**Background**

A university workshop for marine robotics inspects quay walls, moorings, tanks and culverts with students. It needs a tethered underwater inspection ROV with a stereo camera, so that the pilot can read the distance and size of what he sees. A reel stand goes with it, which stores the tether and carries the vehicle between dives. The workshop has plain machine tools and will build and repair the vehicles itself, 12 a year.

**Goals**

- Work down to 200 m, in fresh and sea water.
- Move and turn in every direction, and push ahead with at least 100 N.
- Work slowly for an hour without a break.
- Look at least 50 degrees up and down while the vehicle stays level.
- Measure objects from 0.2 m away.
- Carry 1 kg of added instruments, which weigh 0.5 kg in water.
- Rise to the surface by itself when power fails.

**Constraints**

- The vehicle passes through an opening 900 mm wide and 400 mm high, and weighs at most 25 kg in air.
- It can be set down on a flat floor without standing on its lamps or cameras.
- The reel holds at least 250 m of tether and is wound by hand.
- The stand takes at most 500 x 650 mm of floor and is at most 700 mm high. With reel and tether it weighs at most 40 kg.
- The tether may pull the vehicle astern with 1.5 kN or upward with 200 N. Its electrical connection must not take that pull.
- Nothing that students handle on deck carries more than 48 V.
- The vehicle is made ready for the next dive without opening a watertight housing.
- The electronics can be taken out with hand tools.

The designer's answer:

**What the water and the tether ask**

At 200 m the housings bear 2 MPa. The tether adds 1.5 kN astern and 200 N upward at the stern. Each thruster pushes its mount with 40 N. On deck, the vehicle's own 20.5 kg is the main load.

**Decisions**

1. **Flat floats beside the hull.** The wings hold about 3.7 litres of foam (81,000 mm² x 23 mm x 2). Stacked on the hull's plan of 130 x 298 mm, the same foam would stand 96 mm high and lift the tether mast with it: 338 + 96 = 434 mm, too high for the opening. A stack would right itself better, but I take the flat layout.

2. **A camera housing of its own, across the bow.** The hull's 120 mm bore would allow two 28 mm lenses only 92 mm between their axes. A transverse tube of 95 x 254 mm over its lids gives 136 mm, which makes the range finer. With 58 degrees of view in water, the images overlap from 68 / tan 29° = 123 mm. Flat acrylic windows, 10 mm thick over 30 mm apertures, are stressed to 1.24 x 2 x 15² / 10² = 5.6 MPa.

3. **The battery rides in the vehicle.** At 48 V, 900 W is 19 A. Through 560 m of 1 mm² copper (9.5 ohm) that would lose 178 V. So the tether carries data only, and a 14.8 V, 18 Ah pack (266 Wh) sits under the electronics tray. Computer, links, cameras, lamps and beacon take about 60 W, which leaves some 200 W for an hour of thrust.

4. **Aluminium pressure housings.** 6061-T6 turns and welds well, and anodising with zinc anodes protects it.
   - The hull tube is 130 mm outside with a 5 mm wall: 2 x 65 / 5 = 26 MPa, and 37 MPa where the seal seats thin it to 3.5 mm. It buckles near 2 x 69,000 / 0.89 x (5/125)³ = 10 MPa.
   - Each cap has a 10 mm floor over a 98 mm recess: 1.24 x 2 x 49² / 10² = 60 MPa. Even tripled beside a cable hole, that is 180 MPa against a yield of 240. In the 3 MPa proof test the floor bears 89 MPa, and 179 with the factor of 2 that holds for a hole in a plate bent alike both ways.
   - Two radial O-rings seal each cap, squeezed by 22%.

5. **Seven flooded thrusters.** Four lie level, 30 degrees off the vehicle's length, for ahead, sideways and yaw. Three stand upright for lift, roll and pitch; the lift pair is 469 mm apart and works through openings in the wings.
   - An ideal open propeller, 76 mm across on a 40 mm hub, needs 40^1.5 / √(2 x 1,000 x 0.00328) = 99 W for 40 N. The motor gives 0.4 N m at 3,800 rpm, or 159 W, without a gearbox.
   - Ahead, the four give 4 x 40 x cos 30° = 139 N. At an assumed 80% efficiency they draw 54 A.
   - Polymer bushes run in water, so no shaft seal has to hold 2 MPa.

6. **The whole camera housing tilts.** It turns in a band at the middle and on a pivot at the right, driven 1:1 by a sealed servo. With about 3 kg in air, a centre of mass 20 mm off the axis would need 0.6 N m, and liner friction about 0.4. The servo gives 2 N m continuously and 3.4 at peak. It has no brake and holds by torque. A pin stops the housing at 63 degrees.

7. **A frame of 10 mm HDPE plates.** HDPE is slightly lighter than water, does not corrode and can be routed by the workshop. Screws into plate edges end in steel barrel nuts, because threads in HDPE would strip. The aft uprights are beams: the 200 N haul bends each with 100 N x 327 mm at its front window, or 32,700 x 56 / 991,000 = 1.8 MPa, plus under 1 from shear across the window.

8. **Tow point apart from the plug.** A wire grip, shackle and 3 mm stainless plate lead the pull into the stern skid. Slack tether runs on to the mast, so its plug carries no pull. Four M5 bolts share 1.5 kN at 375 N each.

9. **Trim by steel plates.** The vehicle displaces 20.8 litres and weighs 20.5 kg, so it floats 3 N light in fresh water. Eight more weights, 0.58 N each in water, suit it to the sea. Its buoyancy acts 16 mm above its mass.

10. **A reel that rolls on its rims.** An axle would fill the drum's centre, where the slip ring sits and the tether's inner end runs. Two 500 mm plywood flanges run on four flanged rollers instead. Drum and tether weigh about 18 kg; with 30 N of winding pull near one end, a roller carries (88 + 30) / (2 x 0.566) = 104 N.

**Making twelve a year**

- HDPE, acetal, foam and plywood plates: routed from sheet, so inside corners get cutter radii.
- Ducts, propellers and noses: sintered PA12, which needs no moulds.
- Covers: vacuum formed ABS, with 3 degrees of draft to leave the tool.
- Housings: turned; bosses are welded in first, then seal seats are finished and the whole is anodised.
- Metal brackets, tray and weights: laser cut, some bent.
- Stand: sawn slotted aluminium profile.
- Bought: motors, servo, cameras, lamps, battery, controllers, connectors, slip ring, bearings, seals and tether.
- Ordered out, beyond plain machine tools: sintering, vacuum forming, laser cutting, TIG welding, anodising and the two circuit boards.

**Cables and heat**

- Most leads pass through windows in the frames to the rear cap, with spare length for drawing it out. The tether and the camera's data lead enter through two bosses on top of the hull.
- The tether is held to no bend under five diameters.
- The speed controllers' heat leaves through the rear cap. The computer's 12 W go by heat pipe to the front cap.

**Assembly and service**

1. Weld, finish, anodise and proof-test the housings at 3 MPa.
2. Build the thrusters on their plates and the electronics on the rear cap.
3. Slide the ring frames on the hull; add front cap, front plate, skids, uprights and decks.
4. Thread and seal the leads, close the hull and add the stern.
5. Fit camera, band, beacon, covers and tether; then trim in water.
6. Close the drum and build the stand round it.

For service, four screws drop the stern group and three more free the rear cap, which draws out with the tray. The pack charges through the camera housing's blanked connector, with the relief valve opened by hand.

**Check against the brief**

- 200 m: the stresses worked out above hold at 2 MPa. Not shown is the camera tube round its 70 mm port bosses, where welding about halves the yield: to be worked out first; welds and seals to be tested at 3 MPa.
- Every direction: met, by four level and three upright thrusters.
- 100 N ahead: 139 N calculated, to be tested.
- One hour: to be tested.
- Tilt: met, 60 degrees each way.
- Measuring from 0.2 m: the views overlap from 0.12 m; accuracy to be tested.
- Payload: met; it replaces the eight weights amidships (4.6 N) and leaves 2.7 N of lift in fresh water. To keep the vehicle level, three eighths of it must sit on the right, as theirs do.
- Rising without power: not shown; 3 N is only 1.5% of the calculated weight, and foam shrinks at depth. Its loss at 2 MPa must be measured, and trim weights taken off to suit.
- Opening: met, 801 x 338 mm.
- Vehicle mass: met, 20.5 kg, or 21.5 with payload and sea weights, of 25 allowed.
- Floor: met; it stands on two front legs and the stern skid, with the lamps about 3 mm clear.
- Tether: length met, 280 m; safe winding by hand is missed until the drum has its brake.
- Stand: met, 435 x 571 mm over the slip ring's outlet and the rollers, and 627 mm high over the bolt heads.
- Stand's mass: met, about 32 kg with tether.
- Tether pull: the plug is free of it. Four screws and six pins lead 1.5 kN from the stern skid into the aft uprights. Until the screws bear, the pins take it alone, at 1,500 / (6 x 4 x 6) = 10 MPa on the HDPE; a single pin in each upright would press on it with 31 MPa, above its yield. To be tested, with the pin holes drilled through skid and upright together so that all six bear. The 200 N upward bends the uprights with under 3 MPa, against a yield of about 25.
- 48 V: met, 14.8 V nominal and 16.8 V fully charged.
- Making ready without opening a housing: met; charging 18 Ah at 3 A takes at least 6 hours, and the relief valve must then be shut.
- Electronics out with hand tools: met; seven screws free those in the hull, and the camera's come out with hex keys too.

**Trade-offs I accept**

- The battery can't feed all seven thrusters at full power, so the controller shares out 54 A.
- The reel has no brake. Its PVC core buckles near 0.47 MPa, and eight layers wound at 30 N press on it with up to 0.24. PVC creeps, and at half its stiffness after years of load the core would buckle near 0.24 too: it needs a thicker wall. A stored winding is then to be tested, and hard hauls must be taken by hand on the tether, not on the drum. A pull can still spin the free drum against the hands that wind it: safe winding is missed. One flange must get a friction brake, its drag to be worked out against the core's strength and the drum's weight. The drum only lies on its rollers, and a pull that the brake holds could lift it off them: with the tether's 10.8 kg paid out, it weighs just 18 - 10.8 = 7 kg.
- Some like sockets on the two circuit boards are told apart only by the length and the ties of their leads. They must be checked before the battery is connected. As a mix-up could short the pack and start a fire in the closed hull, sockets that differ in voltage or pin order take plugs that don't fit each other: XT60 for the battery, JST VH for the 14.8 V between the boards, XH for lamps and servo, PH for the beacon, ZH for the link to the controllers, SH for the computer, and GH for the sensors, which are all pinned alike. A battery lead in a controller's outlet would bypass the kill switch, so the power board has no such outlets: the leads of controllers, kill switch, camera and enable are soldered to it. It stays with the rear cap when the tray is taken off.

I have yet to draw the drum's brake and its core's thicker wall in the model below. They hold up its release.

design.py (build123d, millimetres) builds the pieces and their assembly, and ends with product, the parts list, where each made piece names the folder of its shop programs. Its other words: bodies: what moves as one, the first standing still; joins: how the copies of a body hold; joints: a tree, each at 0 in the pose drawn; loose: taken away before the rest moves; couples: gears, screws, belts and cables; cables: drawn only; order: each copy with the way it comes from, and how far; show: about six seconds of the product at work; slack: loose by nature, but captive; yearly: how many are made in a year; spec: the ratings, loads, sizes and flows of such a product; drives: what moves each axis; tools: tool points with their payload; balances: it walks, flies, swims or balances. Part 1 of 4:

FILE: design.py
"""Tethered stereo-vision inspection ROV, rated for 200 m, on its tether reel stand.

Vehicle sizes: x across, y aft from 10 ahead of the front of the wing root, z up from the underside of the skids.
Stand sizes: from the middle of its upper front edge.
"""
import math
from functools import cache

from build123d import *


# ---------------------------------------------------------------- frame
PLATE = 10
DECK_Z = 120
DECK_TOP = DECK_Z + PLATE
DECK_EDGE = 54
CORNER = 3.5  # inside corners of routed plates
FRONT_Y, RING_YS, STERN_Y = 11, (137, 265), 485  # front faces of the cross frames
FRONT_SCREW_XS = (95,)  # the ends of their barrel nuts show in the front plate
RING_SCREW_XS = (90, 160, 216)
NUT_D, NUT_IN, NUT_SEAT, EDGE_DEPTH = 8, 14, 8.2, 21  # an M4 barrel nut lies behind each screw in a plate's edge
PIN_D, PIN_LENGTH, PIN_SUNK, INSERT_D = 4, 16, 10, 5  # grooved pins locate the upright plates; M4 inserts take screws in a face
RING_R, RING_HALF, RING_LEG, RING_SILL = 82, 228, 200, 27
RING_FOOT_X, RING_PIN_X = 218, 206
SPARE_HOLE = (68, 112)  # left open in the front plate
STERN_HALF, STERN_FOOT_X, STERN_PIN_X, STERN_END = 88, 60, 47, 634
ARCH = [(40, 147, 50), (72, DECK_Z, CORNER)]
LEG_XS, LEG_FOOT = (62, 94), -43  # on a floor the legs hold the lamps 3 clear
FRONT_PLATE = [*ARCH, (110, DECK_Z), (110, 60, 10), (LEG_XS[1], 30, 20), (LEG_XS[1], LEG_FOOT, 15), (LEG_XS[0], LEG_FOOT, 15), (LEG_XS[0], 5, 8)]
STERN_FRAME = [*ARCH, (STERN_HALF, DECK_Z), (STERN_HALF, PLATE)]  # lower half
STERN_SKID = [(150, 383, 8), (150, 402, 10), (92, 511, 40), (92, STERN_END, 12)]
GUARD_HOLE, GUARD_RS, GUARD_BARS, GUARD_BAR = 18, (23, 48), 6, 5  # the grille under the stern thruster
GUSSET_X, GUSSET_FOOT_YS, GUSSET_FRONT_ZS = 79, (535, 604), (50, 96)
GUSSET = [(STERN_Y + PLATE, PLATE), (620, PLATE), (620, 38, 10), (548, 42, 40), (518, 110, 8), (STERN_Y + PLATE, 110)]
SLANT = 30  # of the uprights, and so of the level thrusters
UPRIGHT_AT, UPRIGHT_LENGTH, UPRIGHT_TOP_SCREWS, UPRIGHT_FOOT_SCREWS = (241, -34), 130, (50, 96), (15, 115)
UPRIGHT_RAKE = 22
UPRIGHT_PINS = (28, 104)
AFT_AT, AFT_FROM, AFT_LENGTH = (140, 395), -134, 100  # the aft uprights are the beams that carry the stern, from the rear ring frame
AFT_TOP_SCREWS, AFT_FOOT_SCREWS, AFT_STERN_SCREWS, AFT_FOOT_PINS, AFT_STERN_PINS = (-118, -50, 15, 80), (-118, -80), (15, 80), (-104, -66), (30, 46, 62)
SKID = [(136, 6, 5), (294, -108, 60), (364, -42, 60), (324, 92, 20), (232, 160, 20), (232, 272, 20), (183, 356, 8),
        (152, 338, 8), (196, 262, 20), (196, 152, 20), (181, 126, 20), (176, 92, 15), (136, 76, 8)]  # tail
SKID_EYE = [(252, -46, 5), (298, -78, 34), (339, -50, 34), (330, 12, 40), (295, 35, 6)]
SKID_WELL = [(237, -15, 8), (190, -12, 22), (195, 108, 20), (232, 126, 25), (292, 80, 15)]
TRIM_SIZE, TRIM_PITCH, TRIM_MID, TRIM_STERN_Z, TRIM_BOW_Z = (30, 96, 3), 64, (214, 206), 27, 10  # five ballast stations
TRIM_COUNTS = {"right": 3, "left": 5, "stern": 5}  # for fresh water; the two stations at the bow stand empty

# ---------------------------------------------------------------- wings
WING_ROOT, WING_GAP, COVER_HEIGHT, COVER_WALL, COVER_DRAFT, COVER_EDGE = 72, 4, 21, 2, 3, 4
WING_FRONT, WING_BOW, WING_TIP = (WING_ROOT, 10, 7), (312, -34, 110), (420, 78, 75)
WING_SHOULDER, WING_WAIST, WING_TAIL = (323, 236, 25), (241, 259, 30), (90, 508, 8)
WING_NOTCH = [(WING_ROOT, 267, 7), (105, 267, 7), (105, 239, 7), (WING_ROOT, 239, 7)]
WING = [WING_FRONT, WING_BOW, WING_TIP, WING_SHOULDER, WING_WAIST, WING_TAIL, (WING_ROOT, 508, 7), *WING_NOTCH]
DECK_TAIL = [(163, 388, 20), (163, 514, 15), (123, 586, 15), (DECK_EDGE, 592, 6)]
DECK_NOTCH_X, NOTCH_PLAY = 77, 0.3
WELL_D, TIP_SCREW = 100, (363, 32)  # a screw's end stands out under each wing tip
FLOAT_INSET = 5
BLEED_D = 3  # holes in the covers' top edges let the air out
FOAM, FOAM_LAYERS = 25, 2  # of the floats under the decks
TRIM_FLOAT, TRIM_FLOAT_SPOTS = [(101, 149, 8), (355, 149, 12), (320, 224, 20), (214, 263, 30), (101, 263, 8)], [(140, 206), (270, 194)]
BOW_FLOAT, BOW_FLOAT_SPOTS = [(70, 24, 8), (136, 24, 8), (136, 134, 8), (70, 134, 8)], [(103, 48), (103, 110)]  # it carries the servo's side
BLOCK_LENGTH, BLOCK_WIDTH, BLOCK_HEIGHT, BLOCK_BOLT, SKIRT_SCREW_Z, SKIRT_HOLE = 24, 12, 19, 19, 13, 4

# ---------------------------------------------------------------- thrusters (nose along +z, pad along +x)
DUCT = [(42.2, 25, 1.6), (46, 25, 1.6), (46, 2, 80), (44.4, -25, 1.2), (41, -25, 1.2), (39.5, -8, 40), (39.5, 12, 30)]
HUB_D, HUB_BACK, HUB_FRONT, NOSE_LENGTH, NOSE_SEAT = 40, 14, 37, 15, 42
STRUTS, STRUT_WIDTH = 3, 3.5
PAD_X, PAD_SIZE, PAD_PITCH = 49, 29, 19  # four M3 on a 19 square, as on common 100 mm thrusters
MOTOR_SCREW_R, LEAD_D, LEAD_R, LEAD_BEND, LEAD_SLOT = 11, 6, 11.5, 18, 6.6
FLANGE_D, FLANGE_BACK, FLANGE_FRONT, TUBE_D, TUBE_END, BUSH_SEAT = 30, 12, 17, 12, -8, 7
LEAD_Z = FLANGE_FRONT + LEAD_BEND
STATOR_D, STATOR_FRONT, STATOR_BACK, STATOR_TEETH = 28, 9, -7, 9
ROTOR_D, ROTOR_FRONT, ROTOR_BACK, ROTOR_SCREW_R, MAGNETS = 35, 10, -14, 9.5, 12
SHAFT_D, SHAFT_END, COLLAR_D, COLLAR_LENGTH, COLLAR_Z = 5, 26, 12, 6, 18.2
PROP_D, PROP_PITCH, PROP_SEAT, PROP_TAIL, BLADES = 76, 70, -18, -40, 3
BLADE = [(18, 22, 2.6), (25, 27, 2.2), (32, 31, 1.8), (38.5, 27, 1.5)]  # radius, chord, thickness
BRACKET_THICK, BOLT_AHEAD, BOLT_HALF = 6, 52, 25
BRACKET = [(9, 22, 6), (16, 60, 6), (33, 60, 7), (33, 40, 8), (15, 12, 10), (15, -15, 5)]
STAND_OFF = PAD_X + BRACKET_THICK + PLATE / 2
LEVEL_Z, LIFT_Z = 65, 42
BOW_ALONG, LIFT_ALONG = 89, 91
AFT_ALONG = 85

# ---------------------------------------------------------------- hull
HULL_Z, HULL_D, HULL_BORE, HULL_LENGTH, HULL_SEAT, HULL_MOUTH = 78, 130, 120, 298, 123, 125
CAP_FLANGE, CAP_SPIGOT, CAP_LAND, CAP_ROOM, CAP_FLOOR = 24, 26, 10, 98, 10
HULL_GROOVE_D, HULL_GROOVE_WIDTH, HULL_GROOVES = 118.3, 4, (12, 18.5)  # for 117 x 3 O-rings
PRY_D, PRY_WIDTH, PRY_GAP, PRY_DEPTH = 32, 4, 3, 6  # two slots for a screwdriver under the rear cap's flange
HULL_FRONT = FRONT_Y + PLATE + CAP_FLANGE
HULL_REAR = HULL_FRONT + HULL_LENGTH
FRONT_LOCKS, REAR_LOCKS, LOCK_IN = (30, 150, 270), (90, 210, 330), 6  # the rear ones lie clear of the decks
FACE_SCREW_R, FACE_SCREW_ANGLES = 55, (-45, 0, 45, 90, 135, 180, 225)
ENTRY_OUTER, ENTRY_INNER, HULL_ANODE = (41, 11), (17, 4), (0, -56)
MAST_Y, DATA_Y, BOSS_D, BOSS_FOOT, BOSS_HEIGHT = 206, 168, 26, 62, 12
BOOT_D, BOOT_HEIGHT, BOOT_BAND, STALK_D, STALK_LENGTH, STALK_LEAN, STALK_FOOT = 25, 47, 14, 16, 61, 19, (-1, 5, 39)
SLEEVE_D, SLEEVE_FOOT, SLEEVE_TOP, LEAD_PLUG_TOP = 20, 6, 44, 47
SLEEVE_THREAD, PLUG_FACE, PLUG_SHOULDER, PLUG_NECK, PLUG_TOP = 15, 18, 34, 10, 66
MAST_SKIRT, MAST_PLAY = 12, 0.3  # the mast sits over the locking sleeve, which turns in it
SPLICE_D, SPLICE_WALL, STALK_BORE, TETHER_END = 20, 2, 10, (5.5, 2.5, 26)
TETHER_D, TETHER_OUT = 7, (-8, -5)
TOW_Y, TOW_THICK, TOW_EYE, TOW_BOLTS = 646, 3, 9, [(56, 609), (56, 625)]
TOW_PLATE = [(66, 602, 5), (66, 632, 5), (18, 632, 8), (TOW_EYE, TOW_Y + TOW_EYE, 8)]
SHACKLE_D, SHACKLE_JAW, SHACKLE_REACH = 6, 12, 21
GRIP_EYE, GRIP_WIRE, GRIP_OFFSET, GRIP_FROM, GRIP_LENGTH = 10.5, 3, 12, 60, 120
TETHER_Z, TETHER_DROP, CLIP_OUT, CLIP_ARM, CLIP_PILOT = 21, -40, 6.5, 11, 2.7  # the tether runs aft along the left side, in clips
AFT_CLIPS, GUSSET_CLIPS = [(TETHER_DROP, 68, 180), (4, TETHER_Z, 90), (62, TETHER_Z, 90)], [(585, TETHER_Z, 90)]  # with the way to each screw
SKID_CLIP = (-204, -25, 0)  # it holds the camera's lead down on the left skid, under the blanking plug's sweep
BEACON_Y, BEACON_D, BEACON_HEIGHT, BEACON_SCREW, BEACON_HOLE, BEACON_LEAD = 84, 38, 31, 13, 10, (-64, 120)
BRIDGE = [(-71, 0), (-DECK_EDGE, 0), (-21, 76), (21, 76), (DECK_EDGE, 0), (71, 0)]
BRIDGE_THICK, BRIDGE_WIDTH, BRIDGE_WINDOW, BRIDGE_SCREW = 2, 48, (64, 37), (64, 15)
LAMP_X, LAMP_Y, LAMP_DROP, LAMP_D, LAMP_LENGTH = 156, -10, 18, 42, 45
LAMP_FOOT, LAMP_SCREW = (36, 20, 4), (13, 50)
JOINT_D, JOINT_FROM, JOINT_LENGTH, JOINT_BOLT = 22, -8, 62, (14, 40)

# ---------------------------------------------------------------- electronics (y forward from the rear cap's spigot)
TRAY_THICK, TRAY_HALF, TRAY_FROM, TRAY_LENGTH, TRAY_TONGUE = 2, 57, 8, 244, (44, 254)
SPIGOT_D, SPIGOT_TIP, SPIGOT_WALL, LEDGE, LEDGE_SCREW = CAP_ROOM - 0.6, (72, 24), 3, (92, 18, 8), (30, 248)
SINK_SIZE, SINK_BASE, SINK_POST, SINK_SLOT, SINK_BOLT, SINK_SCREWS = (110, 52, 18), 6, 32, 10.4, (51, 14), [(49.5, 16), (49.5, 44)]
BATTERY_SIZE, BATTERY_Y, BATTERY_PAD, PAD_PRESSED = (76, 200, 40), 114, (58, 190, 3), 2
HOOP_R, HOOP_WIDTH, HOOP_YS, HOOP_SCREW_X = 58.5, 14, (60, 205), 52.5
RUNNER_RS, RUNNER_WIDTH, RUNNER_ANGLE, RUNNER_YS = (54.5, 59.4), 6, 40, (6, 240)
PROBE_SIZE, PROBE_YS, KEEL_Z, KEEL_THICK = (12, 20, 3), (20, 228), -55.5, 3
ESC_SIZE, ESC_PITCH, ESC_Y, ESC_FOOT = (10, 42, 22), 13, 31, TRAY_THICK + SINK_BASE
PCB, STANDOFF, SPACER = 1.6, 8, 18
POWER_SIZE, POWER_AT, POWER_HOLES = (96, 90), (0, 106), [(x, y) for x in (-44, 44) for y in (-36, 41)]
CONTROL_SIZE, CONTROL_AT = (56, 65), (-17, 186)
STACK_HOLES = [(x, y) for x in (-24.5, 24.5) for y in (-29, 29)]  # the single-board computer's 49 x 58 pattern
MODEM_SIZE, MODEM_AT, CONVERTER_SIZE, CONVERTER_AT = (34, 42, 12), (38, 176), (34, 30, 14), (38, 225)
CHIP_SIZE, CHIP_PAD, COLD_Z, COLD_THICK = (15, 15, 1.6), (15, 15, 1), 12, 10  # the cold plate squeezes the processor's pad by a fifth
COLD_PLATE, COLD_SPOTS = [(-53, 180), (-18, 163), (20, 163), (20, 204), (-18, 204), (-53, 192)], [(-49, 186), (15, 167)]
PIPE_D, PIPE_LENGTH, PIPE_X, PIPE_FROM, PIPE_SEAT = 6, 100, 14.5, 175, 6.1
SHOE_XS, SHOE_FROM, SHOE_SPOTS, SHOE_PAD = (-6, 22), 243, [(-1, 248), (15, 248)], (28, 20, 3)  # the front cap squeezes this pad by a third
OUTLET_PITCH, OUTLET_Y, INLET_XS, INLET_Y = 11, -35.5, (-23, -5, 13), 39
ESC_XS, OUTLET_XS = ([(k - 3) * pitch for k in range(7)] for pitch in (ESC_PITCH, OUTLET_PITCH))
POWER_PLUGS = {**{f"battery {n}": (x, INLET_Y) for n, x in enumerate(INLET_XS, 1)},
               "enable": (-40, 31), "aux": (30, 39), "switch": (-40, 19), "camera": (40, 5)}
CONTROL_PLUGS = {"link": (0, -27), "lamp left": (21, -18), "lamp right": (-21, -18), "servo": (-21, -8), "beacon": (21, -8),
                 "depth": (-21, 3), "leak": (21, 3), "pack": (-21, 13), "computer": (-8, 27), "supply": (10, 27)}

# ---------------------------------------------------------------- camera (from the middle of its tilt axis)
CAMERA_Y, CAMERA_Z, TILT, TILT_STOP = -50, 72, 60, 63
CAMERA_D, CAMERA_HALF, LID_FLANGE = 95, 122, 5
CAMERA_BORE, CAMERA_SEAT, LID_SPIGOT, LID_ROOM, LID_FLOOR = 80, 82, 18, 68, 12
CAMERA_MOUTH, CAMERA_LEAD_IN = 84.4, 3.3  # a slope of 20 degrees for rings that stand 83.1 across
LID_GROOVE_D, LID_GROOVE_WIDTH, LID_GROOVES = 78.1, 3.4, (4, 10.5)  # for 77 x 2.5 O-rings
LID_SCREW_R, LID_SCREWS = 44.5, 6
LID_JACKS = 2  # M3 threads in each flange, through which screws press the lid off
LID_BULKHEADS, LID_PENETRATOR, LID_VENT = [(23, -3), (-5, 12)], (-10, -15), (10, -25)
PORT_X, PORT_D, PORT_FACE, APERTURE, BEZEL_THICK, BEZEL_SCREW_R = 68, 61, 51, 30, 5, 26
PORT_COLLAR_D, PORT_FOOT = 70, 29
WINDOW_D, WINDOW_THICK, WINDOW_GROOVE = 44, 10, (18, 2.7, 1.5)  # groove for a 34 x 2 O-ring
RAIL_FACE, RAIL_THICK, RAIL_WIDTH, RAIL_DEPTH, RAIL_END, RAIL_FOOT = 22, 6, 35, 30, -96, 8
RAIL_SCREWS, IMAGER, IMAGER_LENGTH, IMAGER_SCREW = [(5, -10), (5, 10)], 29, 20, 10
LENS_D, LENS_LENGTH = 28, 37  # 2.8 mm lenses, locked on the bench, close behind the windows: each sees 58 x 48 degrees in water
LENS_WAY, LENS_ROOF = 30, 36  # the channel across a port boss's foot, through which the lenses slide in
SOCKET_SIZE, PROBE_RS, PROBE_ARC, PROBE_THICK = (8, 24, 12), (34.5, 39.5), 140, 1.5
BAND_WIDTH, BAND_IN, BAND_OUT, BAND_LEG, BAND_SCREW = 35, 49.5, 57.5, 32, (25, 53.5)
RUN_R, LINER_FLANGE, LINER_ARC, LINER_SCREW_ANGLES = 48, 1.5, 170, (-70, -14, 14, 70)
SADDLE_SCREW_Z = 32
CHEEK_XS, CHEEK_REAR, CHEEK_HALF, CHEEK_NOSE, CAP_SCREW_Z = (139, 152), 70, 40, 42, 11.5
CHEEK_TOP_SCREWS, CHEEK_FOOT_SCREWS, CHEEK_PINS = (14, 56), (22, 59), (10, 48)
PIVOT_D, PIVOT_SEAT, PIVOT_FLANGE, PIVOT_SCREW_R, PIVOT_LENGTH, PIVOT_SLOT = 12, 14, (44, 5), 15.5, 30, (5, 5)
STOP_R, STOP_D, STOP_LENGTH, STOP_SUNK, CAMERA_ANODE = 30, 8, 28, 10, (16.5, -28.5)
SERVO_SIZE, SERVO_BACK = (54, 32, 33), 5
SERVO_SCREWS, SERVO_GRIP, SERVO_SHAFT = [(26, -11), (26, 11)], 28, 10
LID_X = CAMERA_HALF + LID_FLANGE

# ---------------------------------------------------------------- reel stand
BAR, STAND_WIDTH, STAND_AT, STAND_TURN = 35, 430, (-15, -113), -6
STAND_DEPTH, STAND_HEIGHT, FOOT_HEIGHT, FLOOR_THICK, FLOOR_SUNK = 510, 605, 15, 6.5, 10.4
SLOT, LIP = 8.2, 2.2  # slot 8 profile, core for M8
POST_X = (STAND_WIDTH - BAR) / 2
POST_YS = (BAR / 2, STAND_DEPTH - BAR / 2)
ROLLER_Z, ROLLER_X, ROLLER_D, ROLLER_RIM_D, ROLLER_WIDTH, ROLLER_RIM = -445, 120, 76, 96, 48, 8
STUB_D, STUB_X, KEEPER_D, KEEPER_THICK, KEEPER_SCREW_R = 25, 20, 78, 2, 30
BEARING_D, BEARING_WIDTH, BEARING_RINGS, STUB_COLLAR, ROLLER_LIP = 37, 7, (28.8, 29.3), 27, (31, 4)  # two 6805-2RS in each roller, the collar clear of their seals
DRUM_D, DRUM_HALF, DRUM_THICK, WINDING_D = 500, 130, 18, 380
CORE_D, CORE_WALL, CORE_SUNK, ROD_R, ROD_LENGTH = 280, 5.5, 5, 115, 325
FAIRLEAD_D, FAIRLEAD_THICK = 64, 14  # the tether's inner end is anchored on the right flange, inside the core
ANCHOR_X, ANCHOR_D, ANCHOR_SEAT, ANCHOR_BORE, ANCHOR_WASHER = -105, 28, 17.6, 8.2, 2
CORE_NOTCH, CORE_NOTCH_DEPTH, HAND_HOLE, HAND_HOLE_R = (-34, 22), 20, (110, 70), 82
DRUM_Y = STAND_DEPTH / 2
DRUM_Z = ROLLER_Z + math.sqrt(((DRUM_D + ROLLER_D) / 2) ** 2 - (DRUM_Y - BAR / 2) ** 2)
MID_RAIL_TOP, SLIP_END, SLIP_SCREW_R, SLIP_BOLT_Y, SLIP_THICK, SLIP_HALF, SLIP_HOLE, SLIP_PITCH = -325, 208, 26, 30, 2, 42, 16, 32
BOBBIN, BOBBIN_STUD = 15, 10  # rubber mounts let the slip ring follow the drum

X, Y, Z = Vector(1, 0, 0), Vector(0, 1, 0), Vector(0, 0, 1)
UP, DOWN = (Align.CENTER, Align.CENTER, Align.MIN), (Align.CENTER, Align.CENTER, Align.MAX)
SIDES = (1, -1)
PITCH = {2.5: 0.45, 3: 0.5, 4: 0.7, 5: 0.8, 8: 1.25, 10: 1.5, 12: 1.5}
TAP_DRILL = {2.5: 2.05, 3: 2.5, 4: 3.3, 5: 4.2, 8: 6.8, 10: 8.5, 12: 10.5}
CLEARANCE = {2.5: 2.9, 3: 3.4, 4: 4.5, 5: 5.5, 8: 9}


# ================================================================ helpers
def polar(r, angle):
    return r * math.cos(math.radians(angle)), r * math.sin(math.radians(angle))


def circle_of(r, count, start=0):
    return [polar(r, start + 360 * k / count) for k in range(count)]


def at_z(points, z):
    return [(x, y, z) for x, y in points]


def seat(at, out, x=None):
    """The place of a part whose z points along out."""
    return Location(Plane(origin=at, z_dir=out, x_dir=x))


def outline(corners):
    """A face through corners (x, y) or (x, y, radius)."""
    with BuildSketch(mode=Mode.PRIVATE) as face:
        area = sum(a[0] * b[1] - b[0] * a[1] for a, b in zip(corners, [*corners[1:], corners[0]]))
        Polygon(*[c[:2] for c in corners][::1 if area > 0 else -1], align=None)
        for x, y, *radius in corners:
            if radius:
                fillet(face.vertices().sort_by_distance((x, y, 0))[0], radius[0])
    return face.sketch


def both_sides(half):
    return [*half, *[(-x, *rest) for x, *rest in reversed(half)]]


def handed(corners, side):
    return [(side * x, *rest) for x, *rest in corners]


def section(profile):
    """The half section of a round piece, from its corners (diameter, z) or (diameter, z, radius)."""
    return Plane.XZ * outline([(d / 2, *rest) for d, *rest in profile])


def folded(line, thick):
    """The edge view of a sheet that lies to the left of line, bent with an inside radius of one thickness."""
    points = [Vector(p) for p in line]
    ways = [(b - a).normalized() for a, b in zip(points, points[1:])]
    near, far = [], []
    for point, a, b in zip(points, [ways[0], *ways], [*ways, ways[-1]]):
        other = point + Z.cross(a + b) * (thick / (1 + a.dot(b)))
        turn = a.cross(b).Z
        radii = [(2 * thick,), (thick,)][::1 if turn > 0 else -1] if abs(turn) > 1e-6 else [(), ()]
        near.append((point.X, point.Y, *radii[0]))
        far.append((other.X, other.Y, *radii[1]))
    return outline(near + far[::-1])


def holes(points, along, d, depth, **more):
    """A row of a hole table: where the drill enters, its way, size and depth."""
    return [dict(at=tuple(p), along=tuple(along), d=d, depth=depth, **more) for p in points]


def clear(points, along, m, depth, sunk=False):
    return holes(points, along, CLEARANCE[m], depth + 0.5, **({"countersink": 2.25 * m} if sunk else {}))


def tapped(points, along, m, length):
    return holes(points, along, TAP_DRILL[m], length + math.ceil(4 * PITCH[m]) / 2, tap=m, tap_depth=length, pitch=PITCH[m])


@cache
def cutter(d, depth, wide, wide_depth, countersink, flat):
    mouth = [(countersink, 0), (wide, (countersink - wide) / 2)] if countersink else [(wide, 0)]
    step = [(wide, wide_depth), (d, wide_depth)] if wide != d else []
    with BuildPart(mode=Mode.PRIVATE) as tool:
        revolve(section([(0, 0), *mouth, *step, (d, depth), (0, depth + (0 if flat else 0.3 * d))]), Axis.Z)
    return tool.part


def drill(table):
    """Cuts the holes of a table in the piece being built, threads plain at their major diameter."""
    for hole in table:
        wide = hole.get("tap") or hole.get("ream") or hole["d"]
        with Locations(seat(hole["at"], hole["along"])):
            add(cutter(hole["d"], hole["depth"], wide, hole.get("tap_depth", hole["depth"] - 0.5), hole.get("countersink", 0), "flat" in hole),
                mode=Mode.SUBTRACT)


def screws_in(table, lift=0):
    """The places of screws whose heads lie at the mouths of these holes."""
    return [seat(Vector(h["at"]) - Vector(h["along"]) * lift, -Vector(h["along"])) for h in table]


def bow_point(along, out=0, z=0, side=1):
    """A point measured along the bow upright, and outboard of its middle."""
    p = Vector(*UPRIGHT_AT, z) + Vector(polar(along, 90 - SLANT)) + Vector(polar(out, -SLANT))
    return Vector(side * p.X, p.Y, z)


def aft_point(along, out=0, z=0, side=1):
    p = Vector(*AFT_AT, z) + Vector(polar(along, 90 + SLANT)) + Vector(polar(out, SLANT))
    return Vector(side * p.X, p.Y, z)


# ================================================================ wings
WELL = bow_point(LIFT_ALONG, -STAND_OFF)


def on_edge(a, b, run):
    """A point so far along an edge of the right wing, and the way into the wing."""
    way = (Vector(b[:2]) - Vector(a[:2])).normalized()
    return Vector(a[:2]) + way * run, Z.cross(way)


def block_places(side):
    """The cover blocks: each stands just inside the skirt, with x pointing into the wing."""
    tip, radius = Vector(WING_TIP[:2]), WING_TIP[2]
    fore, aft = ((Vector(p[:2]) - tip).normalized() for p in (WING_BOW, WING_SHOULDER))
    centre = tip + (fore + aft) * (radius / abs(fore.cross(aft).Z))
    spots = [on_edge(WING_FRONT, WING_BOW, 42), on_edge(WING_FRONT, WING_BOW, 180), (centre + Vector(polar(radius, -20)), Vector(polar(1, 160))),
             on_edge(WING_TIP, WING_SHOULDER, 160), on_edge(WING_WAIST, WING_TAIL, 215),
             *[(WELL + Vector(way) * (WELL_D / 2), Vector(way)) for way in circle_of(1, 3, -5)]]
    return [seat((side * p.X, p.Y, 0), Z, (side * way.X, way.Y, 0)) for p, way in spots]


SKIRT_LEAN = math.tan(math.radians(COVER_DRAFT))
SKIRT_WAY = Vector(1, 0, -SKIRT_LEAN).normalized()
SKIRT_SCREW = Vector((SKIRT_SCREW_Z - WING_GAP) * SKIRT_LEAN, 0, SKIRT_SCREW_Z)
SKIRT_INSERT, BLOCK_INSERT = seat(SKIRT_SCREW + SKIRT_WAY * (COVER_WALL + 0.4), -SKIRT_WAY), seat((BLOCK_BOLT, 0, 0), -Z)


def skirt_holes(side):
    mouths = [place * Pos(0, 0, -WING_GAP) * seat(SKIRT_SCREW, SKIRT_WAY) for place in block_places(side)]
    return [hole for mouth in mouths for hole in holes([mouth.position], Plane(mouth).z_dir, SKIRT_HOLE, COVER_WALL + 0.5)]


def bleed_holes(side):
    """They open the top of the gap between skirt and foam, along the rear edges and in the well"""
    spots = [on_edge(WING_TIP, WING_SHOULDER, 100), on_edge(WING_SHOULDER, WING_WAIST, 45), on_edge(WING_WAIST, WING_TAIL, 80),
             on_edge(WING_WAIST, WING_TAIL, 260), on_edge(WING_NOTCH[2], WING_NOTCH[3], 16),
             *[(WELL + Vector(way) * (WELL_D / 2), Vector(way)) for way in (polar(1, -120), polar(1, -80))]]
    height, table = COVER_HEIGHT - COVER_EDGE, []
    for point, inward in spots:
        way = (inward - Z).normalized()
        mouth = point + inward * (COVER_EDGE + height * SKIRT_LEAN) + Z * height - way * COVER_EDGE
        table += holes([(side * mouth.X, mouth.Y, mouth.Z)], (side * way.X, way.Y, way.Z), BLEED_D, COVER_WALL + 1.5)
    return table


def cover_body(side, inset, below=0):
    """The wing's drafted body, inset from the cover's outside and carried on below its rim."""
    foot, top = inset - below * SKIRT_LEAN, COVER_HEIGHT - inset
    with BuildPart(mode=Mode.PRIVATE) as body:
        with BuildSketch(Plane.XY.offset(-below)):
            add(outline(handed(WING, side)))
            if foot:
                offset(amount=-foot)
        extrude(amount=top + below, taper=COVER_DRAFT)
        with Locations((side * WELL.X, WELL.Y, -below)):
            Cone(WELL_D / 2 + foot, WELL_D / 2 + inset + top * SKIRT_LEAN, top + below, align=UP, mode=Mode.SUBTRACT)
        fillet(body.faces().sort_by(Axis.Z)[-1].edges(), COVER_EDGE - inset)
    return body.part


def wing_cover(side):
    with BuildPart() as cover:
        add(cover_body(side, 0))
        add(cover_body(side, COVER_WALL, 2), mode=Mode.SUBTRACT)
        for hole in skirt_holes(side) + bleed_holes(side):
            with Locations(seat(hole["at"], hole["along"])):
                Hole(hole["d"] / 2, hole["depth"])
    return cover.part


def wing_float(side):
    """The buoyancy foam, bonded into the cover"""
    with BuildPart() as core:
        with BuildSketch():
            add(outline(handed(WING, side)))
            offset(amount=-FLOAT_INSET)
            with Locations((side * WELL.X, WELL.Y)):
                Circle(WELL_D / 2 + FLOAT_INSET, mode=Mode.SUBTRACT)
            with Locations(*[place * Pos(BLOCK_LENGTH / 2 - 2, 0) for place in block_places(side)]):
                SlotOverall(BLOCK_LENGTH + 11, BLOCK_WIDTH + 2, mode=Mode.SUBTRACT)
        extrude(amount=WING_GAP + COVER_HEIGHT - COVER_WALL)
    return core.part


TRIM_FLOAT_HOLES, BOW_FLOAT_HOLES = (clear(at_z(spots, FOAM), -Z, 4, FOAM) for spots in (TRIM_FLOAT_SPOTS, BOW_FLOAT_SPOTS))


def foam_layer(corners, table):
    with BuildPart() as layer:
        extrude(outline(corners), FOAM)
        drill(table)
    return layer.part


def make_trim_float():
    return foam_layer(TRIM_FLOAT, TRIM_FLOAT_HOLES)


def make_bow_float():
    return foam_layer(BOW_FLOAT, BOW_FLOAT_HOLES)


def make_cover_block():
    with BuildPart() as block:
        for z in (0, BLOCK_HEIGHT):
            with BuildSketch(Plane.XY.offset(z)):
                with Locations((COVER_WALL + (z - WING_GAP) * SKIRT_LEAN + BLOCK_LENGTH / 2, 0)):
                    SlotOverall(BLOCK_LENGTH, BLOCK_WIDTH)
        loft(ruled=True)
        with Locations(SKIRT_INSERT):
            Hole(2, 7)  # for heat-set inserts, M3 and M4
        with Locations(BLOCK_INSERT):
            Hole(2.5, 12)
    return block.part


def deck_screw_holes(side):
    spots = [(x, y + PLATE / 2) for y, xs in ((FRONT_Y, FRONT_SCREW_XS), *[(y, RING_SCREW_XS) for y in RING_YS]) for x in xs]
    spots += [tuple(bow_point(along))[:2] for along in UPRIGHT_TOP_SCREWS]
    spots += [tuple(aft_point(along))[:2] for along in AFT_TOP_SCREWS]
    spots += [(x + PLATE / 2, y) for x in CHEEK_XS for y in CHEEK_TOP_SCREWS if side > 0]
    return clear(at_z(handed(spots, side), PLATE), -Z, 4, PLATE, sunk=True)


def deck_tip_holes(side):
    return clear(at_z(handed([TIP_SCREW], side), PLATE), -Z, 4, PLATE, sunk=True)


def deck_block_holes(side):
    return clear([(place * Pos(BLOCK_BOLT, 0, 0)).position for place in block_places(side)], Z, 4, PLATE, sunk=True)


def deck_bridge_holes(side):
    return holes([(side * BRIDGE_SCREW[0], BEACON_Y + s * BRIDGE_SCREW[1], PLATE) for s in SIDES], -Z, INSERT_D, PLATE + 0.5)


def deck_float_holes(side):
    return holes(at_z(handed(TRIM_FLOAT_SPOTS + (BOW_FLOAT_SPOTS if side > 0 else []), side), PLATE), -Z, INSERT_D, PLATE + 0.5)


def deck(side):
    back = PLATE + NOTCH_PLAY
    notches = [corner for y in (STERN_Y, *RING_YS[::-1]) for corner in (
        (DECK_EDGE, y + back), (DECK_NOTCH_X, y + back, CORNER), (DECK_NOTCH_X, y - NOTCH_PLAY, CORNER), (DECK_EDGE, y - NOTCH_PLAY))]
    root = [(DECK_EDGE, FRONT_Y + back), (DECK_NOTCH_X, FRONT_Y + back, CORNER), (DECK_NOTCH_X, WING_FRONT[1] - 1)]
    with BuildPart() as plate:
        with BuildSketch():
            add(outline(handed([WING_BOW, WING_TIP, WING_SHOULDER, WING_WAIST, *DECK_TAIL, *notches, *root], side)))
            with Locations((side * WELL.X, WELL.Y)):
                Circle(WELL_D / 2, mode=Mode.SUBTRACT)
            if side < 0:
                with Locations(BEACON_LEAD):
                    Circle(4.5, mode=Mode.SUBTRACT)
        extrude(amount=PLATE)
        drill(deck_screw_holes(side) + deck_tip_holes(side) + deck_block_holes(side) + deck_bridge_holes(side) + deck_float_holes(side))
    return plate.part


def make_right_cover():
    return wing_cover(1)


def make_left_cover():
    return wing_cover(-1)


def make_right_float():
    return wing_float(1)


def make_left_float():
    return wing_float(-1)


def make_right_deck():
    return deck(1)


def make_left_deck():
    return deck(-1)


# ================================================================ frame
def edge_joints(spots, way, face=PLATE):
    """For each screw that enters a plate's edge: its hole, and the blind seat of its barrel nut, which is open on one face"""
    return [hole for x, y in spots for hole in clear([(x, y, PLATE / 2)], way, 4, EDGE_DEPTH)
            + holes([Vector(x, y, face) + way * NUT_IN], -Z if face else Z, NUT_SEAT, (PLATE + NUT_D) / 2, flat=True)]


def top_joints(xs, face=PLATE):
    return edge_joints([(x, DECK_Z) for x in xs], -Y, face)


def foot_joints(xs, pins=(), face=PLATE):
    return edge_joints([(x, PLATE) for x in xs], Y, face) + holes([(x, PLATE, PLATE / 2) for x in pins], Y, PIN_D, PIN_SUNK)


def mirrored(xs):
    return [s * x for s in SIDES for x in xs]


def on_skid(side, ring_x, bow, aft, cheek):
    """Points under the plates that stand on a skid."""
    spots = [(ring_x, y + PLATE / 2) for y in RING_YS] + [tuple(bow_point(along))[:2] for along in bow] + [tuple(aft_point(along))[:2] for along in aft]
    return at_z(handed(spots + [(x + PLATE / 2, y) for x in CHEEK_XS for y in cheek if side > 0], side), 0)


def pin_holes(points):
    return holes(points, Z, PIN_D + 0.1, PLATE + 0.5)


def trim_holes(x, y, way):
    """The two bolt holes of a ballast station, which lie apart along way"""
    return clear([Vector(x, y) + way * (s * TRIM_PITCH / 2) for s in SIDES], Z, 5, PLATE, sunk=True)


def skid_screw_holes(side):
    return clear(on_skid(side, RING_FOOT_X, UPRIGHT_FOOT_SCREWS, AFT_FOOT_SCREWS, CHEEK_FOOT_SCREWS), Z, 4, PLATE, sunk=True)


def skid_lamp_holes(side):
    return holes([(side * LAMP_X + s * LAMP_SCREW[0], LAMP_Y + LAMP_SCREW[1], 0) for s in SIDES], Z, INSERT_D, PLATE + 0.5)


def clip_screws(clips):
    return [Vector(x, y) + Vector(polar(CLIP_ARM, angle)) for x, y, angle in clips]


def skid_holes(side):
    return (skid_screw_holes(side) + skid_lamp_holes(side) + trim_holes(side * TRIM_MID[0], TRIM_MID[1], Y)
            + holes(clip_screws([SKID_CLIP] if side < 0 else []), Z, CLIP_PILOT, PLATE + 0.5)
            + pin_holes(on_skid(side, RING_PIN_X, UPRIGHT_PINS, AFT_FOOT_PINS, CHEEK_PINS)))


def skid(side):
    with BuildPart() as plate:
        with BuildSketch():
            add(outline(handed(SKID, side)))
            add(outline(handed(SKID_EYE, side)), mode=Mode.SUBTRACT)
            add(outline(handed(SKID_WELL, side)), mode=Mode.SUBTRACT)
        extrude(amount=PLATE)
        drill(skid_holes(side))
    return plate.part


def make_right_skid():
    return skid(1)


def make_left_skid():
    return skid(-1)


def make_trim_weight():
    with BuildPart() as weight:
        with BuildSketch():
            RectangleRounded(*TRIM_SIZE[:2], 4)
            with GridLocations(0, TRIM_PITCH, 1, 2):
                Circle(3, mode=Mode.SUBTRACT)
        extrude(amount=TRIM_SIZE[2])
    return weight.part


FACE_SCREWS = [polar(FACE_SCREW_R, angle) for angle in FACE_SCREW_ANGLES]
FRONT_FACE_HOLES = clear([(x, HULL_Z + z, PLATE) for x, z in FACE_SCREWS], -Z, 4, PLATE)
FRONT_SADDLE_HOLES = clear([(s * (BAND_WIDTH + PLATE) / 2, CAMERA_Z + t * SADDLE_SCREW_Z, 0) for s in SIDES for t in SIDES], Z, 4, PLATE, sunk=True)
FRONT_PLATE_HOLES = (FRONT_FACE_HOLES + FRONT_SADDLE_HOLES + clear(at_z(both_sides([SPARE_HOLE]), PLATE), -Z, 4, PLATE)
                     + top_joints(mirrored(FRONT_SCREW_XS))
                     + clear([(x, TRIM_BOW_Z + s * TRIM_PITCH / 2, PLATE) for x in mirrored([sum(LEG_XS) / 2]) for s in SIDES], -Z, 5, PLATE))


def make_front_plate():
    with BuildPart() as plate:
        extrude(outline(both_sides(FRONT_PLATE)), PLATE)
        drill(FRONT_PLATE_HOLES)
    return plate.part


RING_FRAME_HOLES = top_joints(mirrored(RING_SCREW_XS), 0) + foot_joints(mirrored([RING_FOOT_X]), mirrored([RING_PIN_X]), 0)


def make_ring_frame():
    beam = [(RING_HALF, DECK_Z), (RING_HALF, PLATE), (RING_LEG, PLATE), (RING_LEG, RING_SILL, 8), (62, RING_SILL, 10), (36, 0, 20)]
    with BuildPart() as frame:
        with BuildSketch() as face:
            with Locations((0, HULL_Z)):
                Circle(RING_R)
            split(bisect_by=Plane((0, HULL_Z, 0), z_dir=Y))
            add(outline(both_sides(beam)))
            fillet(face.vertices().filter_by_position(Axis.Y, DECK_Z - 1, DECK_Z + 1).filter_by_position(Axis.X, -RING_R, RING_R), CORNER)
            with Locations((0, HULL_Z)):
                Circle(HULL_D / 2 + 0.4, mode=Mode.SUBTRACT)
            with Locations((-140, 67), (140, 67)):
                RectangleRounded(116, 54, 10, mode=Mode.SUBTRACT)  # cable windows
        extrude(amount=PLATE)
        drill(RING_FRAME_HOLES)
    return frame.part


STERN_GUSSET_HOLES = clear([(x, z, PLATE) for x in mirrored([GUSSET_X]) for z in GUSSET_FRONT_ZS], -Z, 4, PLATE, sunk=True)
STERN_FRAME_HOLES = (clear([(s * BOLT_HALF, LIFT_Z + BOLT_AHEAD, PLATE) for s in SIDES], -Z, 5, PLATE) + STERN_GUSSET_HOLES
                     + trim_holes(0, TRIM_STERN_Z, X) + foot_joints(mirrored([STERN_FOOT_X]), mirrored([STERN_PIN_X])))


def make_stern_frame():
    """It stands on the stern skid and in the decks' notches; the skid's four outer screws drop both, and the hull's tray draws out aft."""
    with BuildPart() as frame:
        with BuildSketch():
            add(outline(both_sides(STERN_FRAME)))
            add(outline(both_sides([(36, 137, 8), (22, 108, 8)])), mode=Mode.SUBTRACT)
            for side in SIDES:
                add(outline(handed([(46, 126, 8), (69, 104, 12), (69, 44, 12), (39, 44, 12), (39, 104, 20)], side)), mode=Mode.SUBTRACT)
            with Locations((0, LIFT_Z + LEAD_Z)):
                Circle(10, mode=Mode.SUBTRACT)  # passes the thruster's lead
        extrude(amount=PLATE)
        drill(STERN_FRAME_HOLES)
    return frame.part


STERN_AXIS = (0, STERN_Y + PLATE / 2 + STAND_OFF)
STERN_SCREW_HOLES = clear([aft_point(along, side=s) for s in SIDES for along in AFT_STERN_SCREWS]
                          + [(x, STERN_Y + PLATE / 2, 0) for x in mirrored([STERN_FOOT_X])]
                          + [(x, y, 0) for x in mirrored([GUSSET_X]) for y in GUSSET_FOOT_YS], Z, 4, PLATE, sunk=True)
TOW_HOLES = clear(at_z(both_sides(TOW_BOLTS), 0), Z, 5, PLATE, sunk=True)
STERN_SKID_HOLES = STERN_SCREW_HOLES + TOW_HOLES + pin_holes([aft_point(along, side=s) for s in SIDES for along in AFT_STERN_PINS]
                                                             + [(x, STERN_Y + PLATE / 2, 0) for x in mirrored([STERN_PIN_X])])


def make_stern_skid():
    """Its grille keeps the tether out of the stern thruster, and its rear bar carries the tow plate"""
    with BuildSketch(mode=Mode.PRIVATE) as grille:
        Circle(GUARD_RS[1])
        Circle(GUARD_RS[0], mode=Mode.SUBTRACT)
        with PolarLocations(0, GUARD_BARS // 2, 90):
            Rectangle(3 * GUARD_RS[1], GUARD_BAR, mode=Mode.SUBTRACT)
        fillet(grille.vertices(), CORNER)
        Circle(GUARD_HOLE)
    with BuildPart() as plate:
        with BuildSketch():
            add(outline(both_sides(STERN_SKID)))
            add(outline(both_sides([(116, 405, 10), (72, STERN_Y - 4, 8)])), mode=Mode.SUBTRACT)
            with Locations(STERN_AXIS):
                add(grille.sketch, mode=Mode.SUBTRACT)
        extrude(amount=PLATE)
        drill(STERN_SKID_HOLES)
    return plate.part


def clip_holes(clips):
    """Pilots for the thread-forming screws of the tether's clips"""
    return holes([spot + Z * PLATE for spot in clip_screws(clips)], -Z, CLIP_PILOT, PLATE + 0.5)


GUSSET_HOLES = foot_joints(GUSSET_FOOT_YS) + edge_joints([(STERN_Y + PLATE, z) for z in GUSSET_FRONT_ZS], X) + clip_holes(GUSSET_CLIPS)


def make_stern_gusset():
    with BuildPart() as gusset:
        extrude(outline(GUSSET), PLATE)
        drill(GUSSET_HOLES)
    return gusset.part


UPRIGHT_HOLES = (clear([(BOW_ALONG - BOLT_AHEAD, LEVEL_Z + s * BOLT_HALF, PLATE) for s in SIDES], -Z, 5, PLATE)
                 + clear([(LIFT_ALONG + s * BOLT_HALF, LIFT_Z + BOLT_AHEAD, PLATE) for s in SIDES], -Z, 5, PLATE)
                 + clear([(*JOINT_BOLT, PLATE)], -Z, 4, PLATE) + top_joints(UPRIGHT_TOP_SCREWS) + foot_joints(UPRIGHT_FOOT_SCREWS, UPRIGHT_PINS))
AFT_UPRIGHT_HOLES = (clear([(AFT_ALONG - BOLT_AHEAD, LEVEL_Z + s * BOLT_HALF, PLATE) for s in SIDES], -Z, 5, PLATE) + clip_holes(AFT_CLIPS)
                     + top_joints(AFT_TOP_SCREWS) + foot_joints(AFT_FOOT_SCREWS + AFT_STERN_SCREWS, (*AFT_FOOT_PINS, *AFT_STERN_PINS)))

def make_upright():
    with BuildPart() as plate:
        with BuildSketch():
            add(outline([(0, PLATE), (UPRIGHT_LENGTH, PLATE), (UPRIGHT_LENGTH, DECK_Z), (UPRIGHT_RAKE, DECK_Z)]))
            add(outline([(19, 52, 5), (58, 52, 5), (58, 79, 5), (24, 79, 5)]), mode=Mode.SUBTRACT)
            with Locations((76, 30)):
                RectangleRounded(50, 18, 6, mode=Mode.SUBTRACT)
        extrude(amount=PLATE)
        drill(UPRIGHT_HOLES)
    return plate.part


def make_aft_upright():
    with BuildPart() as plate:
        with BuildSketch():
            add(outline([(AFT_FROM, PLATE), (AFT_LENGTH, PLATE), (AFT_LENGTH, DECK_Z), (AFT_FROM, DECK_Z)]))
            with Locations((AFT_ALONG - LEAD_Z, LEVEL_Z)):
                RectangleRounded(44, 26, 6, mode=Mode.SUBTRACT)
            with Locations((-48, LEVEL_Z + 1)), GridLocations(80, 0, 2, 1):
                RectangleRounded(44, 52, 14, mode=Mode.SUBTRACT)
        extrude(amount=PLATE)
        drill(AFT_UPRIGHT_HOLES)
    return plate.part


# ================================================================ thrusters
PAD_SCREWS = [(s * PAD_PITCH / 2, t * PAD_PITCH / 2) for s in SIDES for t in SIDES]
MOTOR_SCREWS = circle_of(MOTOR_SCREW_R, 2, 90)
ROTOR_SCREWS = circle_of(ROTOR_SCREW_R, 2)


def make_duct():
    strut = [(HUB_D / 2 - 1, HUB_BACK + 1), (41.5, HUB_BACK - 1), (43, 23.5), (HUB_D / 2 - 1, 27)]
    with BuildPart() as duct:
        revolve(Plane.XZ * outline(DUCT), Axis.Z)
        with Locations((0, 0, HUB_BACK)):
            Cylinder(HUB_D / 2, HUB_FRONT - HUB_BACK, align=UP)
        for k in range(STRUTS):
            extrude(Rot(0, 0, 360 * k / STRUTS) * (Plane.XZ * outline(strut)), STRUT_WIDTH / 2, both=True)
        with BuildSketch(Plane.YZ.offset(PAD_X)):
            RectangleRounded(PAD_SIZE, PAD_SIZE, 5)
        extrude(amount=-8)
        with Locations(Plane.YZ.offset(PAD_X)), Locations(*PAD_SCREWS):
            Hole(2, 6.5)  # for M3 heat-set inserts
        # seat of the bearing tube, room for the collar, the motor's screws and its lead
        revolve(section([(0, HUB_BACK), (FLANGE_D + 1.5, HUB_BACK), (FLANGE_D + 0.5, HUB_BACK + 0.5), (FLANGE_D + 0.5, FLANGE_FRONT),
                         (COLLAR_D + 1.5, FLANGE_FRONT), (COLLAR_D + 1.5, HUB_FRONT), (0, HUB_FRONT)]), Axis.Z, mode=Mode.SUBTRACT)
        with Locations(*at_z(MOTOR_SCREWS, HUB_FRONT)):
            Hole(CLEARANCE[3] / 2, HUB_FRONT - HUB_BACK)
        # the lead comes straight through with the motor, and is laid over the curved floor of this slot, which the nose closes
        with Locations((LEAD_R, 0, FLANGE_FRONT)):
            Cylinder(LEAD_SLOT / 2, HUB_FRONT - FLANGE_FRONT, align=UP, mode=Mode.SUBTRACT)
        with BuildSketch(Plane.XZ):
            with Locations((LEAD_R, FLANGE_FRONT)):
                Rectangle(HUB_D / 2 + 1 - LEAD_R, HUB_FRONT - FLANGE_FRONT, align=(Align.MIN, Align.MIN))
            with Locations((LEAD_R + LEAD_BEND, FLANGE_FRONT)):
                Circle(LEAD_BEND - LEAD_SLOT / 2 + 0.2, mode=Mode.SUBTRACT)
        extrude(amount=LEAD_SLOT / 2, both=True, mode=Mode.SUBTRACT)
    return duct.part


def make_nose_cone():
    with BuildPart() as nose:
        with BuildSketch(Plane.XZ):
            with BuildLine():
                Polyline((0, NOSE_LENGTH), (0, -3), (COLLAR_D / 2, -3), (COLLAR_D / 2 + 0.5, -2.5), (COLLAR_D / 2 + 0.5, 0), (HUB_D / 2, 0))
                EllipticalCenterArc((0, 0), HUB_D / 2, NOSE_LENGTH, start_angle=0, arc_size=90)
            make_face()
        revolve(axis=Axis.Z)
        with Locations(*at_z(MOTOR_SCREWS, NOSE_LENGTH)):
            CounterBoreHole(CLEARANCE[3] / 2, 3.1, HUB_FRONT + NOSE_LENGTH - NOSE_SEAT)
    return nose.part


def propeller(hand):
    with BuildPart(mode=Mode.PRIVATE) as blade:
        for r, chord, thick in BLADE:
            with BuildSketch(Plane.YZ.offset(r)):
                with Locations((0, -2)):
                    SlotOverall(chord, thick, rotation=hand * math.degrees(math.atan(PROP_PITCH / (2 * math.pi * r))))
        loft()
        Cylinder(PROP_D / 2, PROP_D, mode=Mode.INTERSECT)
    with BuildPart() as prop:
        with BuildSketch(Plane.XZ):
            with BuildLine():
                Polyline((0, PROP_TAIL), (0, ROTOR_FRONT + 2), (HUB_D / 2, ROTOR_FRONT + 2), (HUB_D / 2, ROTOR_BACK))
                EllipticalCenterArc((0, ROTOR_BACK), HUB_D / 2, ROTOR_BACK - PROP_TAIL, start_angle=-90, arc_size=90)
            make_face()
        revolve(axis=Axis.Z)
        for k in range(BLADES):
            with Locations(Rot(0, 0, 60 + 360 * k / BLADES)):
                add(blade.part)
        revolve(section([(0, ROTOR_BACK), (ROTOR_D + 0.4, ROTOR_BACK), (ROTOR_D + 0.4, ROTOR_FRONT + 1.5), (ROTOR_D + 1.4, ROTOR_FRONT + 2),
                         (0, ROTOR_FRONT + 2)]), Axis.Z, mode=Mode.SUBTRACT)
        with Locations(*[seat((x, y, PROP_TAIL), -Z) for x, y in ROTOR_SCREWS]):
            CounterBoreHole(CLEARANCE[3] / 2, 3.1, PROP_SEAT - PROP_TAIL, ROTOR_BACK - PROP_TAIL + 1)
    return prop.part


def make_right_propeller():
    return propeller(1)


def make_left_propeller():
    return propeller(-1)


BEARING_TUBE = [(TUBE_D - 1, TUBE_END), (TUBE_D - 0.05, TUBE_END + 0.5), (TUBE_D - 0.05, STATOR_FRONT), (15, STATOR_FRONT), (15, FLANGE_BACK),
                (FLANGE_D, FLANGE_BACK), (FLANGE_D, FLANGE_FRONT - 0.5), (FLANGE_D - 1, FLANGE_FRONT)]
BEARING_TUBE_HOLES = tapped(at_z(MOTOR_SCREWS, FLANGE_FRONT), -Z, 3, 6)


def make_bearing_tube():
    with BuildPart() as tube:
        revolve(section([*BEARING_TUBE, (BUSH_SEAT + 0.6, FLANGE_FRONT), (BUSH_SEAT, FLANGE_FRONT - 0.3), (BUSH_SEAT, TUBE_END + 0.3),
                         (BUSH_SEAT + 0.6, TUBE_END)]), Axis.Z)
        drill(BEARING_TUBE_HOLES)
        with BuildSketch(Plane.XY.offset(FLANGE_BACK)):
            SlotCenterPoint((FLANGE_D / 2, 0), (LEAD_R, 0), LEAD_SLOT)  # the stator's lead lies in from the side
        extrude(amount=FLANGE_FRONT - FLANGE_BACK, mode=Mode.SUBTRACT)
    return tube.part


COLLAR = [(COLLAR_D, 0), (COLLAR_D, COLLAR_LENGTH - 0.3), (COLLAR_D - 0.6, COLLAR_LENGTH)]
COLLAR_HOLES = holes([(-COLLAR_D / 2, 0, COLLAR_LENGTH / 2)], X, TAP_DRILL[3], 6, tap=3, tap_depth=5)


def make_shaft_collar():
    with BuildPart() as collar:
        revolve(section([*COLLAR, (SHAFT_D + 0.03, COLLAR_LENGTH), (SHAFT_D + 0.03, 0)]), Axis.Z)
        drill(COLLAR_HOLES)
    return collar.part


BRACKET_PAD_HOLES = clear(at_z(PAD_SCREWS, BRACKET_THICK), -Z, 3, BRACKET_THICK, sunk=True)
BRACKET_BOLT_HOLES = clear([(s * BOLT_HALF, BOLT_AHEAD, BRACKET_THICK) for s in SIDES], -Z, 5, BRACKET_THICK)


def make_thruster_bracket():
    with BuildPart() as bracket:
        extrude(outline(both_sides(BRACKET)), BRACKET_THICK)
        drill(BRACKET_PAD_HOLES + BRACKET_BOLT_HOLES)
    return bracket.part


def make_stator():
    with BuildPart() as stator:
        with BuildSketch(Plane.XY.offset(STATOR_BACK)):
            Circle(STATOR_D / 2)
            with PolarLocations(STATOR_D / 2, STATOR_TEETH, 20):
                Rectangle(10, 1.5, mode=Mode.SUBTRACT)
            Circle(TUBE_D / 2, mode=Mode.SUBTRACT)
        extrude(amount=STATOR_FRONT - STATOR_BACK)
        with Locations((LEAD_R, 0, STATOR_FRONT)):
            Cone(2.4, LEAD_D / 2 + 0.1, 2.5, align=UP)  # the boot where its lead is potted on
    return stator.part


def make_rotor():
    with BuildPart() as rotor:
        revolve(section([(0, ROTOR_BACK), (ROTOR_D, ROTOR_BACK), (ROTOR_D, ROTOR_FRONT), (ROTOR_D - 2.6, ROTOR_FRONT),
                         (ROTOR_D - 2.6, TUBE_END - 1.1),
                         (SHAFT_D, TUBE_END - 1.1), (SHAFT_D, SHAFT_END - 0.5), (SHAFT_D - 1, SHAFT_END), (0, SHAFT_END)]), Axis.Z)
        with BuildSketch(Plane.XY.offset(STATOR_BACK)):
            with PolarLocations(STATOR_D / 2 + 1.4, MAGNETS):
                Rectangle(2, 6)
        extrude(amount=STATOR_FRONT - STATOR_BACK)
        with Locations(*at_z(ROTOR_SCREWS, ROTOR_BACK)):
            Hole(1.5, 5)
    return rotor.part


def make_bush(bore, outside, length, flange, water_ways=0):
    """A flanged polymer plain bearing, ISO 3547; its flange stands on z = 0."""
    with BuildPart() as bush:
        revolve(section([(bore, 1), (flange, 1), (flange, 0), (outside, 0), (outside, 1.4 - length), (outside - 0.6, 1 - length),
                         (bore, 1 - length)]), Axis.Z)
        if water_ways:
            with Locations((0, 0, 1)), PolarLocations(flange / 3, water_ways):
                Box(flange / 2, 1, 0.4, align=DOWN, mode=Mode.SUBTRACT)
    return bush.part


def make_motor_bush():
    """Pressing it in closes its bore by 0.04, which leaves 0.06 of play on the shaft, and 0.04 once it has swollen."""
    return make_bush(SHAFT_D + 0.1, BUSH_SEAT + 0.04, 6, 11, 3)


# ================================================================ hull
HULL_SEAT_LINE = [(HULL_MOUTH + 1, 0), (HULL_MOUTH, 0.5), (HULL_MOUTH, CAP_LAND - 0.7), (HULL_SEAT, CAP_LAND + 2),
                  (HULL_SEAT, CAP_SPIGOT + 1), (HULL_BORE, CAP_SPIGOT + 4)]
HULL_LOCK_HOLES = [hole for z, angles in ((HULL_LENGTH - LOCK_IN, FRONT_LOCKS), (LOCK_IN, REAR_LOCKS)) for angle in angles
                   for hole in clear([(*polar(HULL_D / 2, angle), z)], -Vector(polar(1, angle)), 4, 4)]
BOSS_SPOTS, BOSS_BORE = [(0, BOSS_FOOT, HULL_REAR - y) for y in (MAST_Y, DATA_Y)], 14


def make_hull_tube():
    with BuildPart() as tube:
        revolve(section([(HULL_D, 0), *HULL_SEAT_LINE, *[(d, HULL_LENGTH - z) for d, z in HULL_SEAT_LINE[::-1]], (HULL_D, HULL_LENGTH)]), Axis.Z)
        drill(HULL_LOCK_HOLES)
        with Locations(*[seat(spot, Y) for spot in BOSS_SPOTS]):
            Cylinder(BOSS_D / 2 + 0.1, BOSS_HEIGHT, align=UP, mode=Mode.SUBTRACT)
            Hole(BOSS_BORE / 2, BOSS_HEIGHT)
    return tube.part


def grooves(starts, width, root, outside):
    """The sections of O-ring grooves that begin so far below z = 0."""
    return [section([(root, -z), (outside + 1, -z), (outside + 1, -z - width), (root, -z - width)]) for z in starts]


HULL_CAP = [(HULL_SEAT - 1.2, -CAP_SPIGOT), (HULL_SEAT - 0.2, 1.5 - CAP_SPIGOT), (HULL_SEAT - 0.2, -CAP_LAND), (HULL_MOUTH - 0.2, 1 - CAP_LAND),
            (HULL_MOUTH - 0.2, 0), (HULL_D, 0), (HULL_D, CAP_FLANGE - 1), (HULL_D - 2, CAP_FLANGE)]
HULL_CAP_ROOM = [(CAP_ROOM + 1, -CAP_SPIGOT), (CAP_ROOM, 0.5 - CAP_SPIGOT), (CAP_ROOM, CAP_FLANGE - CAP_FLOOR), (0, CAP_FLANGE - CAP_FLOOR)]
FRONT_LOCK_HOLES, REAR_LOCK_HOLES = ([hole for angle in angles
                                      for hole in tapped([(*polar(HULL_MOUTH / 2 - 0.1, angle), -LOCK_IN)], -Vector(polar(1, angle)), 4, 7.5)]
                                     for angles in (FRONT_LOCKS, REAR_LOCKS))
ENTRIES = circle_of(*ENTRY_OUTER, 90) + circle_of(*ENTRY_INNER, 45)
FRONT_CAP_HOLES = FRONT_LOCK_HOLES + tapped(at_z(FACE_SCREWS, CAP_FLANGE), -Z, 4, 12)
REAR_CAP_HOLES = (REAR_LOCK_HOLES + tapped(at_z(ENTRIES, CAP_FLANGE), -Z, 10, CAP_FLOOR + 3) + tapped([(*HULL_ANODE, CAP_FLANGE)], -Z, 4, 8)
                  + tapped(at_z(both_sides([SINK_BOLT]), -CAP_SPIGOT), Z, 4, 9.5))
PRY_SPOTS = circle_of((HULL_D + PRY_D) / 2 - PRY_DEPTH, 2, 90)


def hull_cap(table, pry_spots=()):
    with BuildPart() as cap:
        revolve(section([*HULL_CAP, (0, CAP_FLANGE), *HULL_CAP_ROOM[::-1]]), Axis.Z)
        for groove in grooves(HULL_GROOVES, HULL_GROOVE_WIDTH, HULL_GROOVE_D, HULL_SEAT):
            revolve(groove, Axis.Z, mode=Mode.SUBTRACT)
        for spot in pry_spots:
            with Locations((*spot, PRY_GAP)):
                Cylinder(PRY_D / 2, PRY_WIDTH, align=DOWN, mode=Mode.SUBTRACT)
        drill(table)
    return cap.part


def make_front_cap():
    return hull_cap(FRONT_CAP_HOLES)
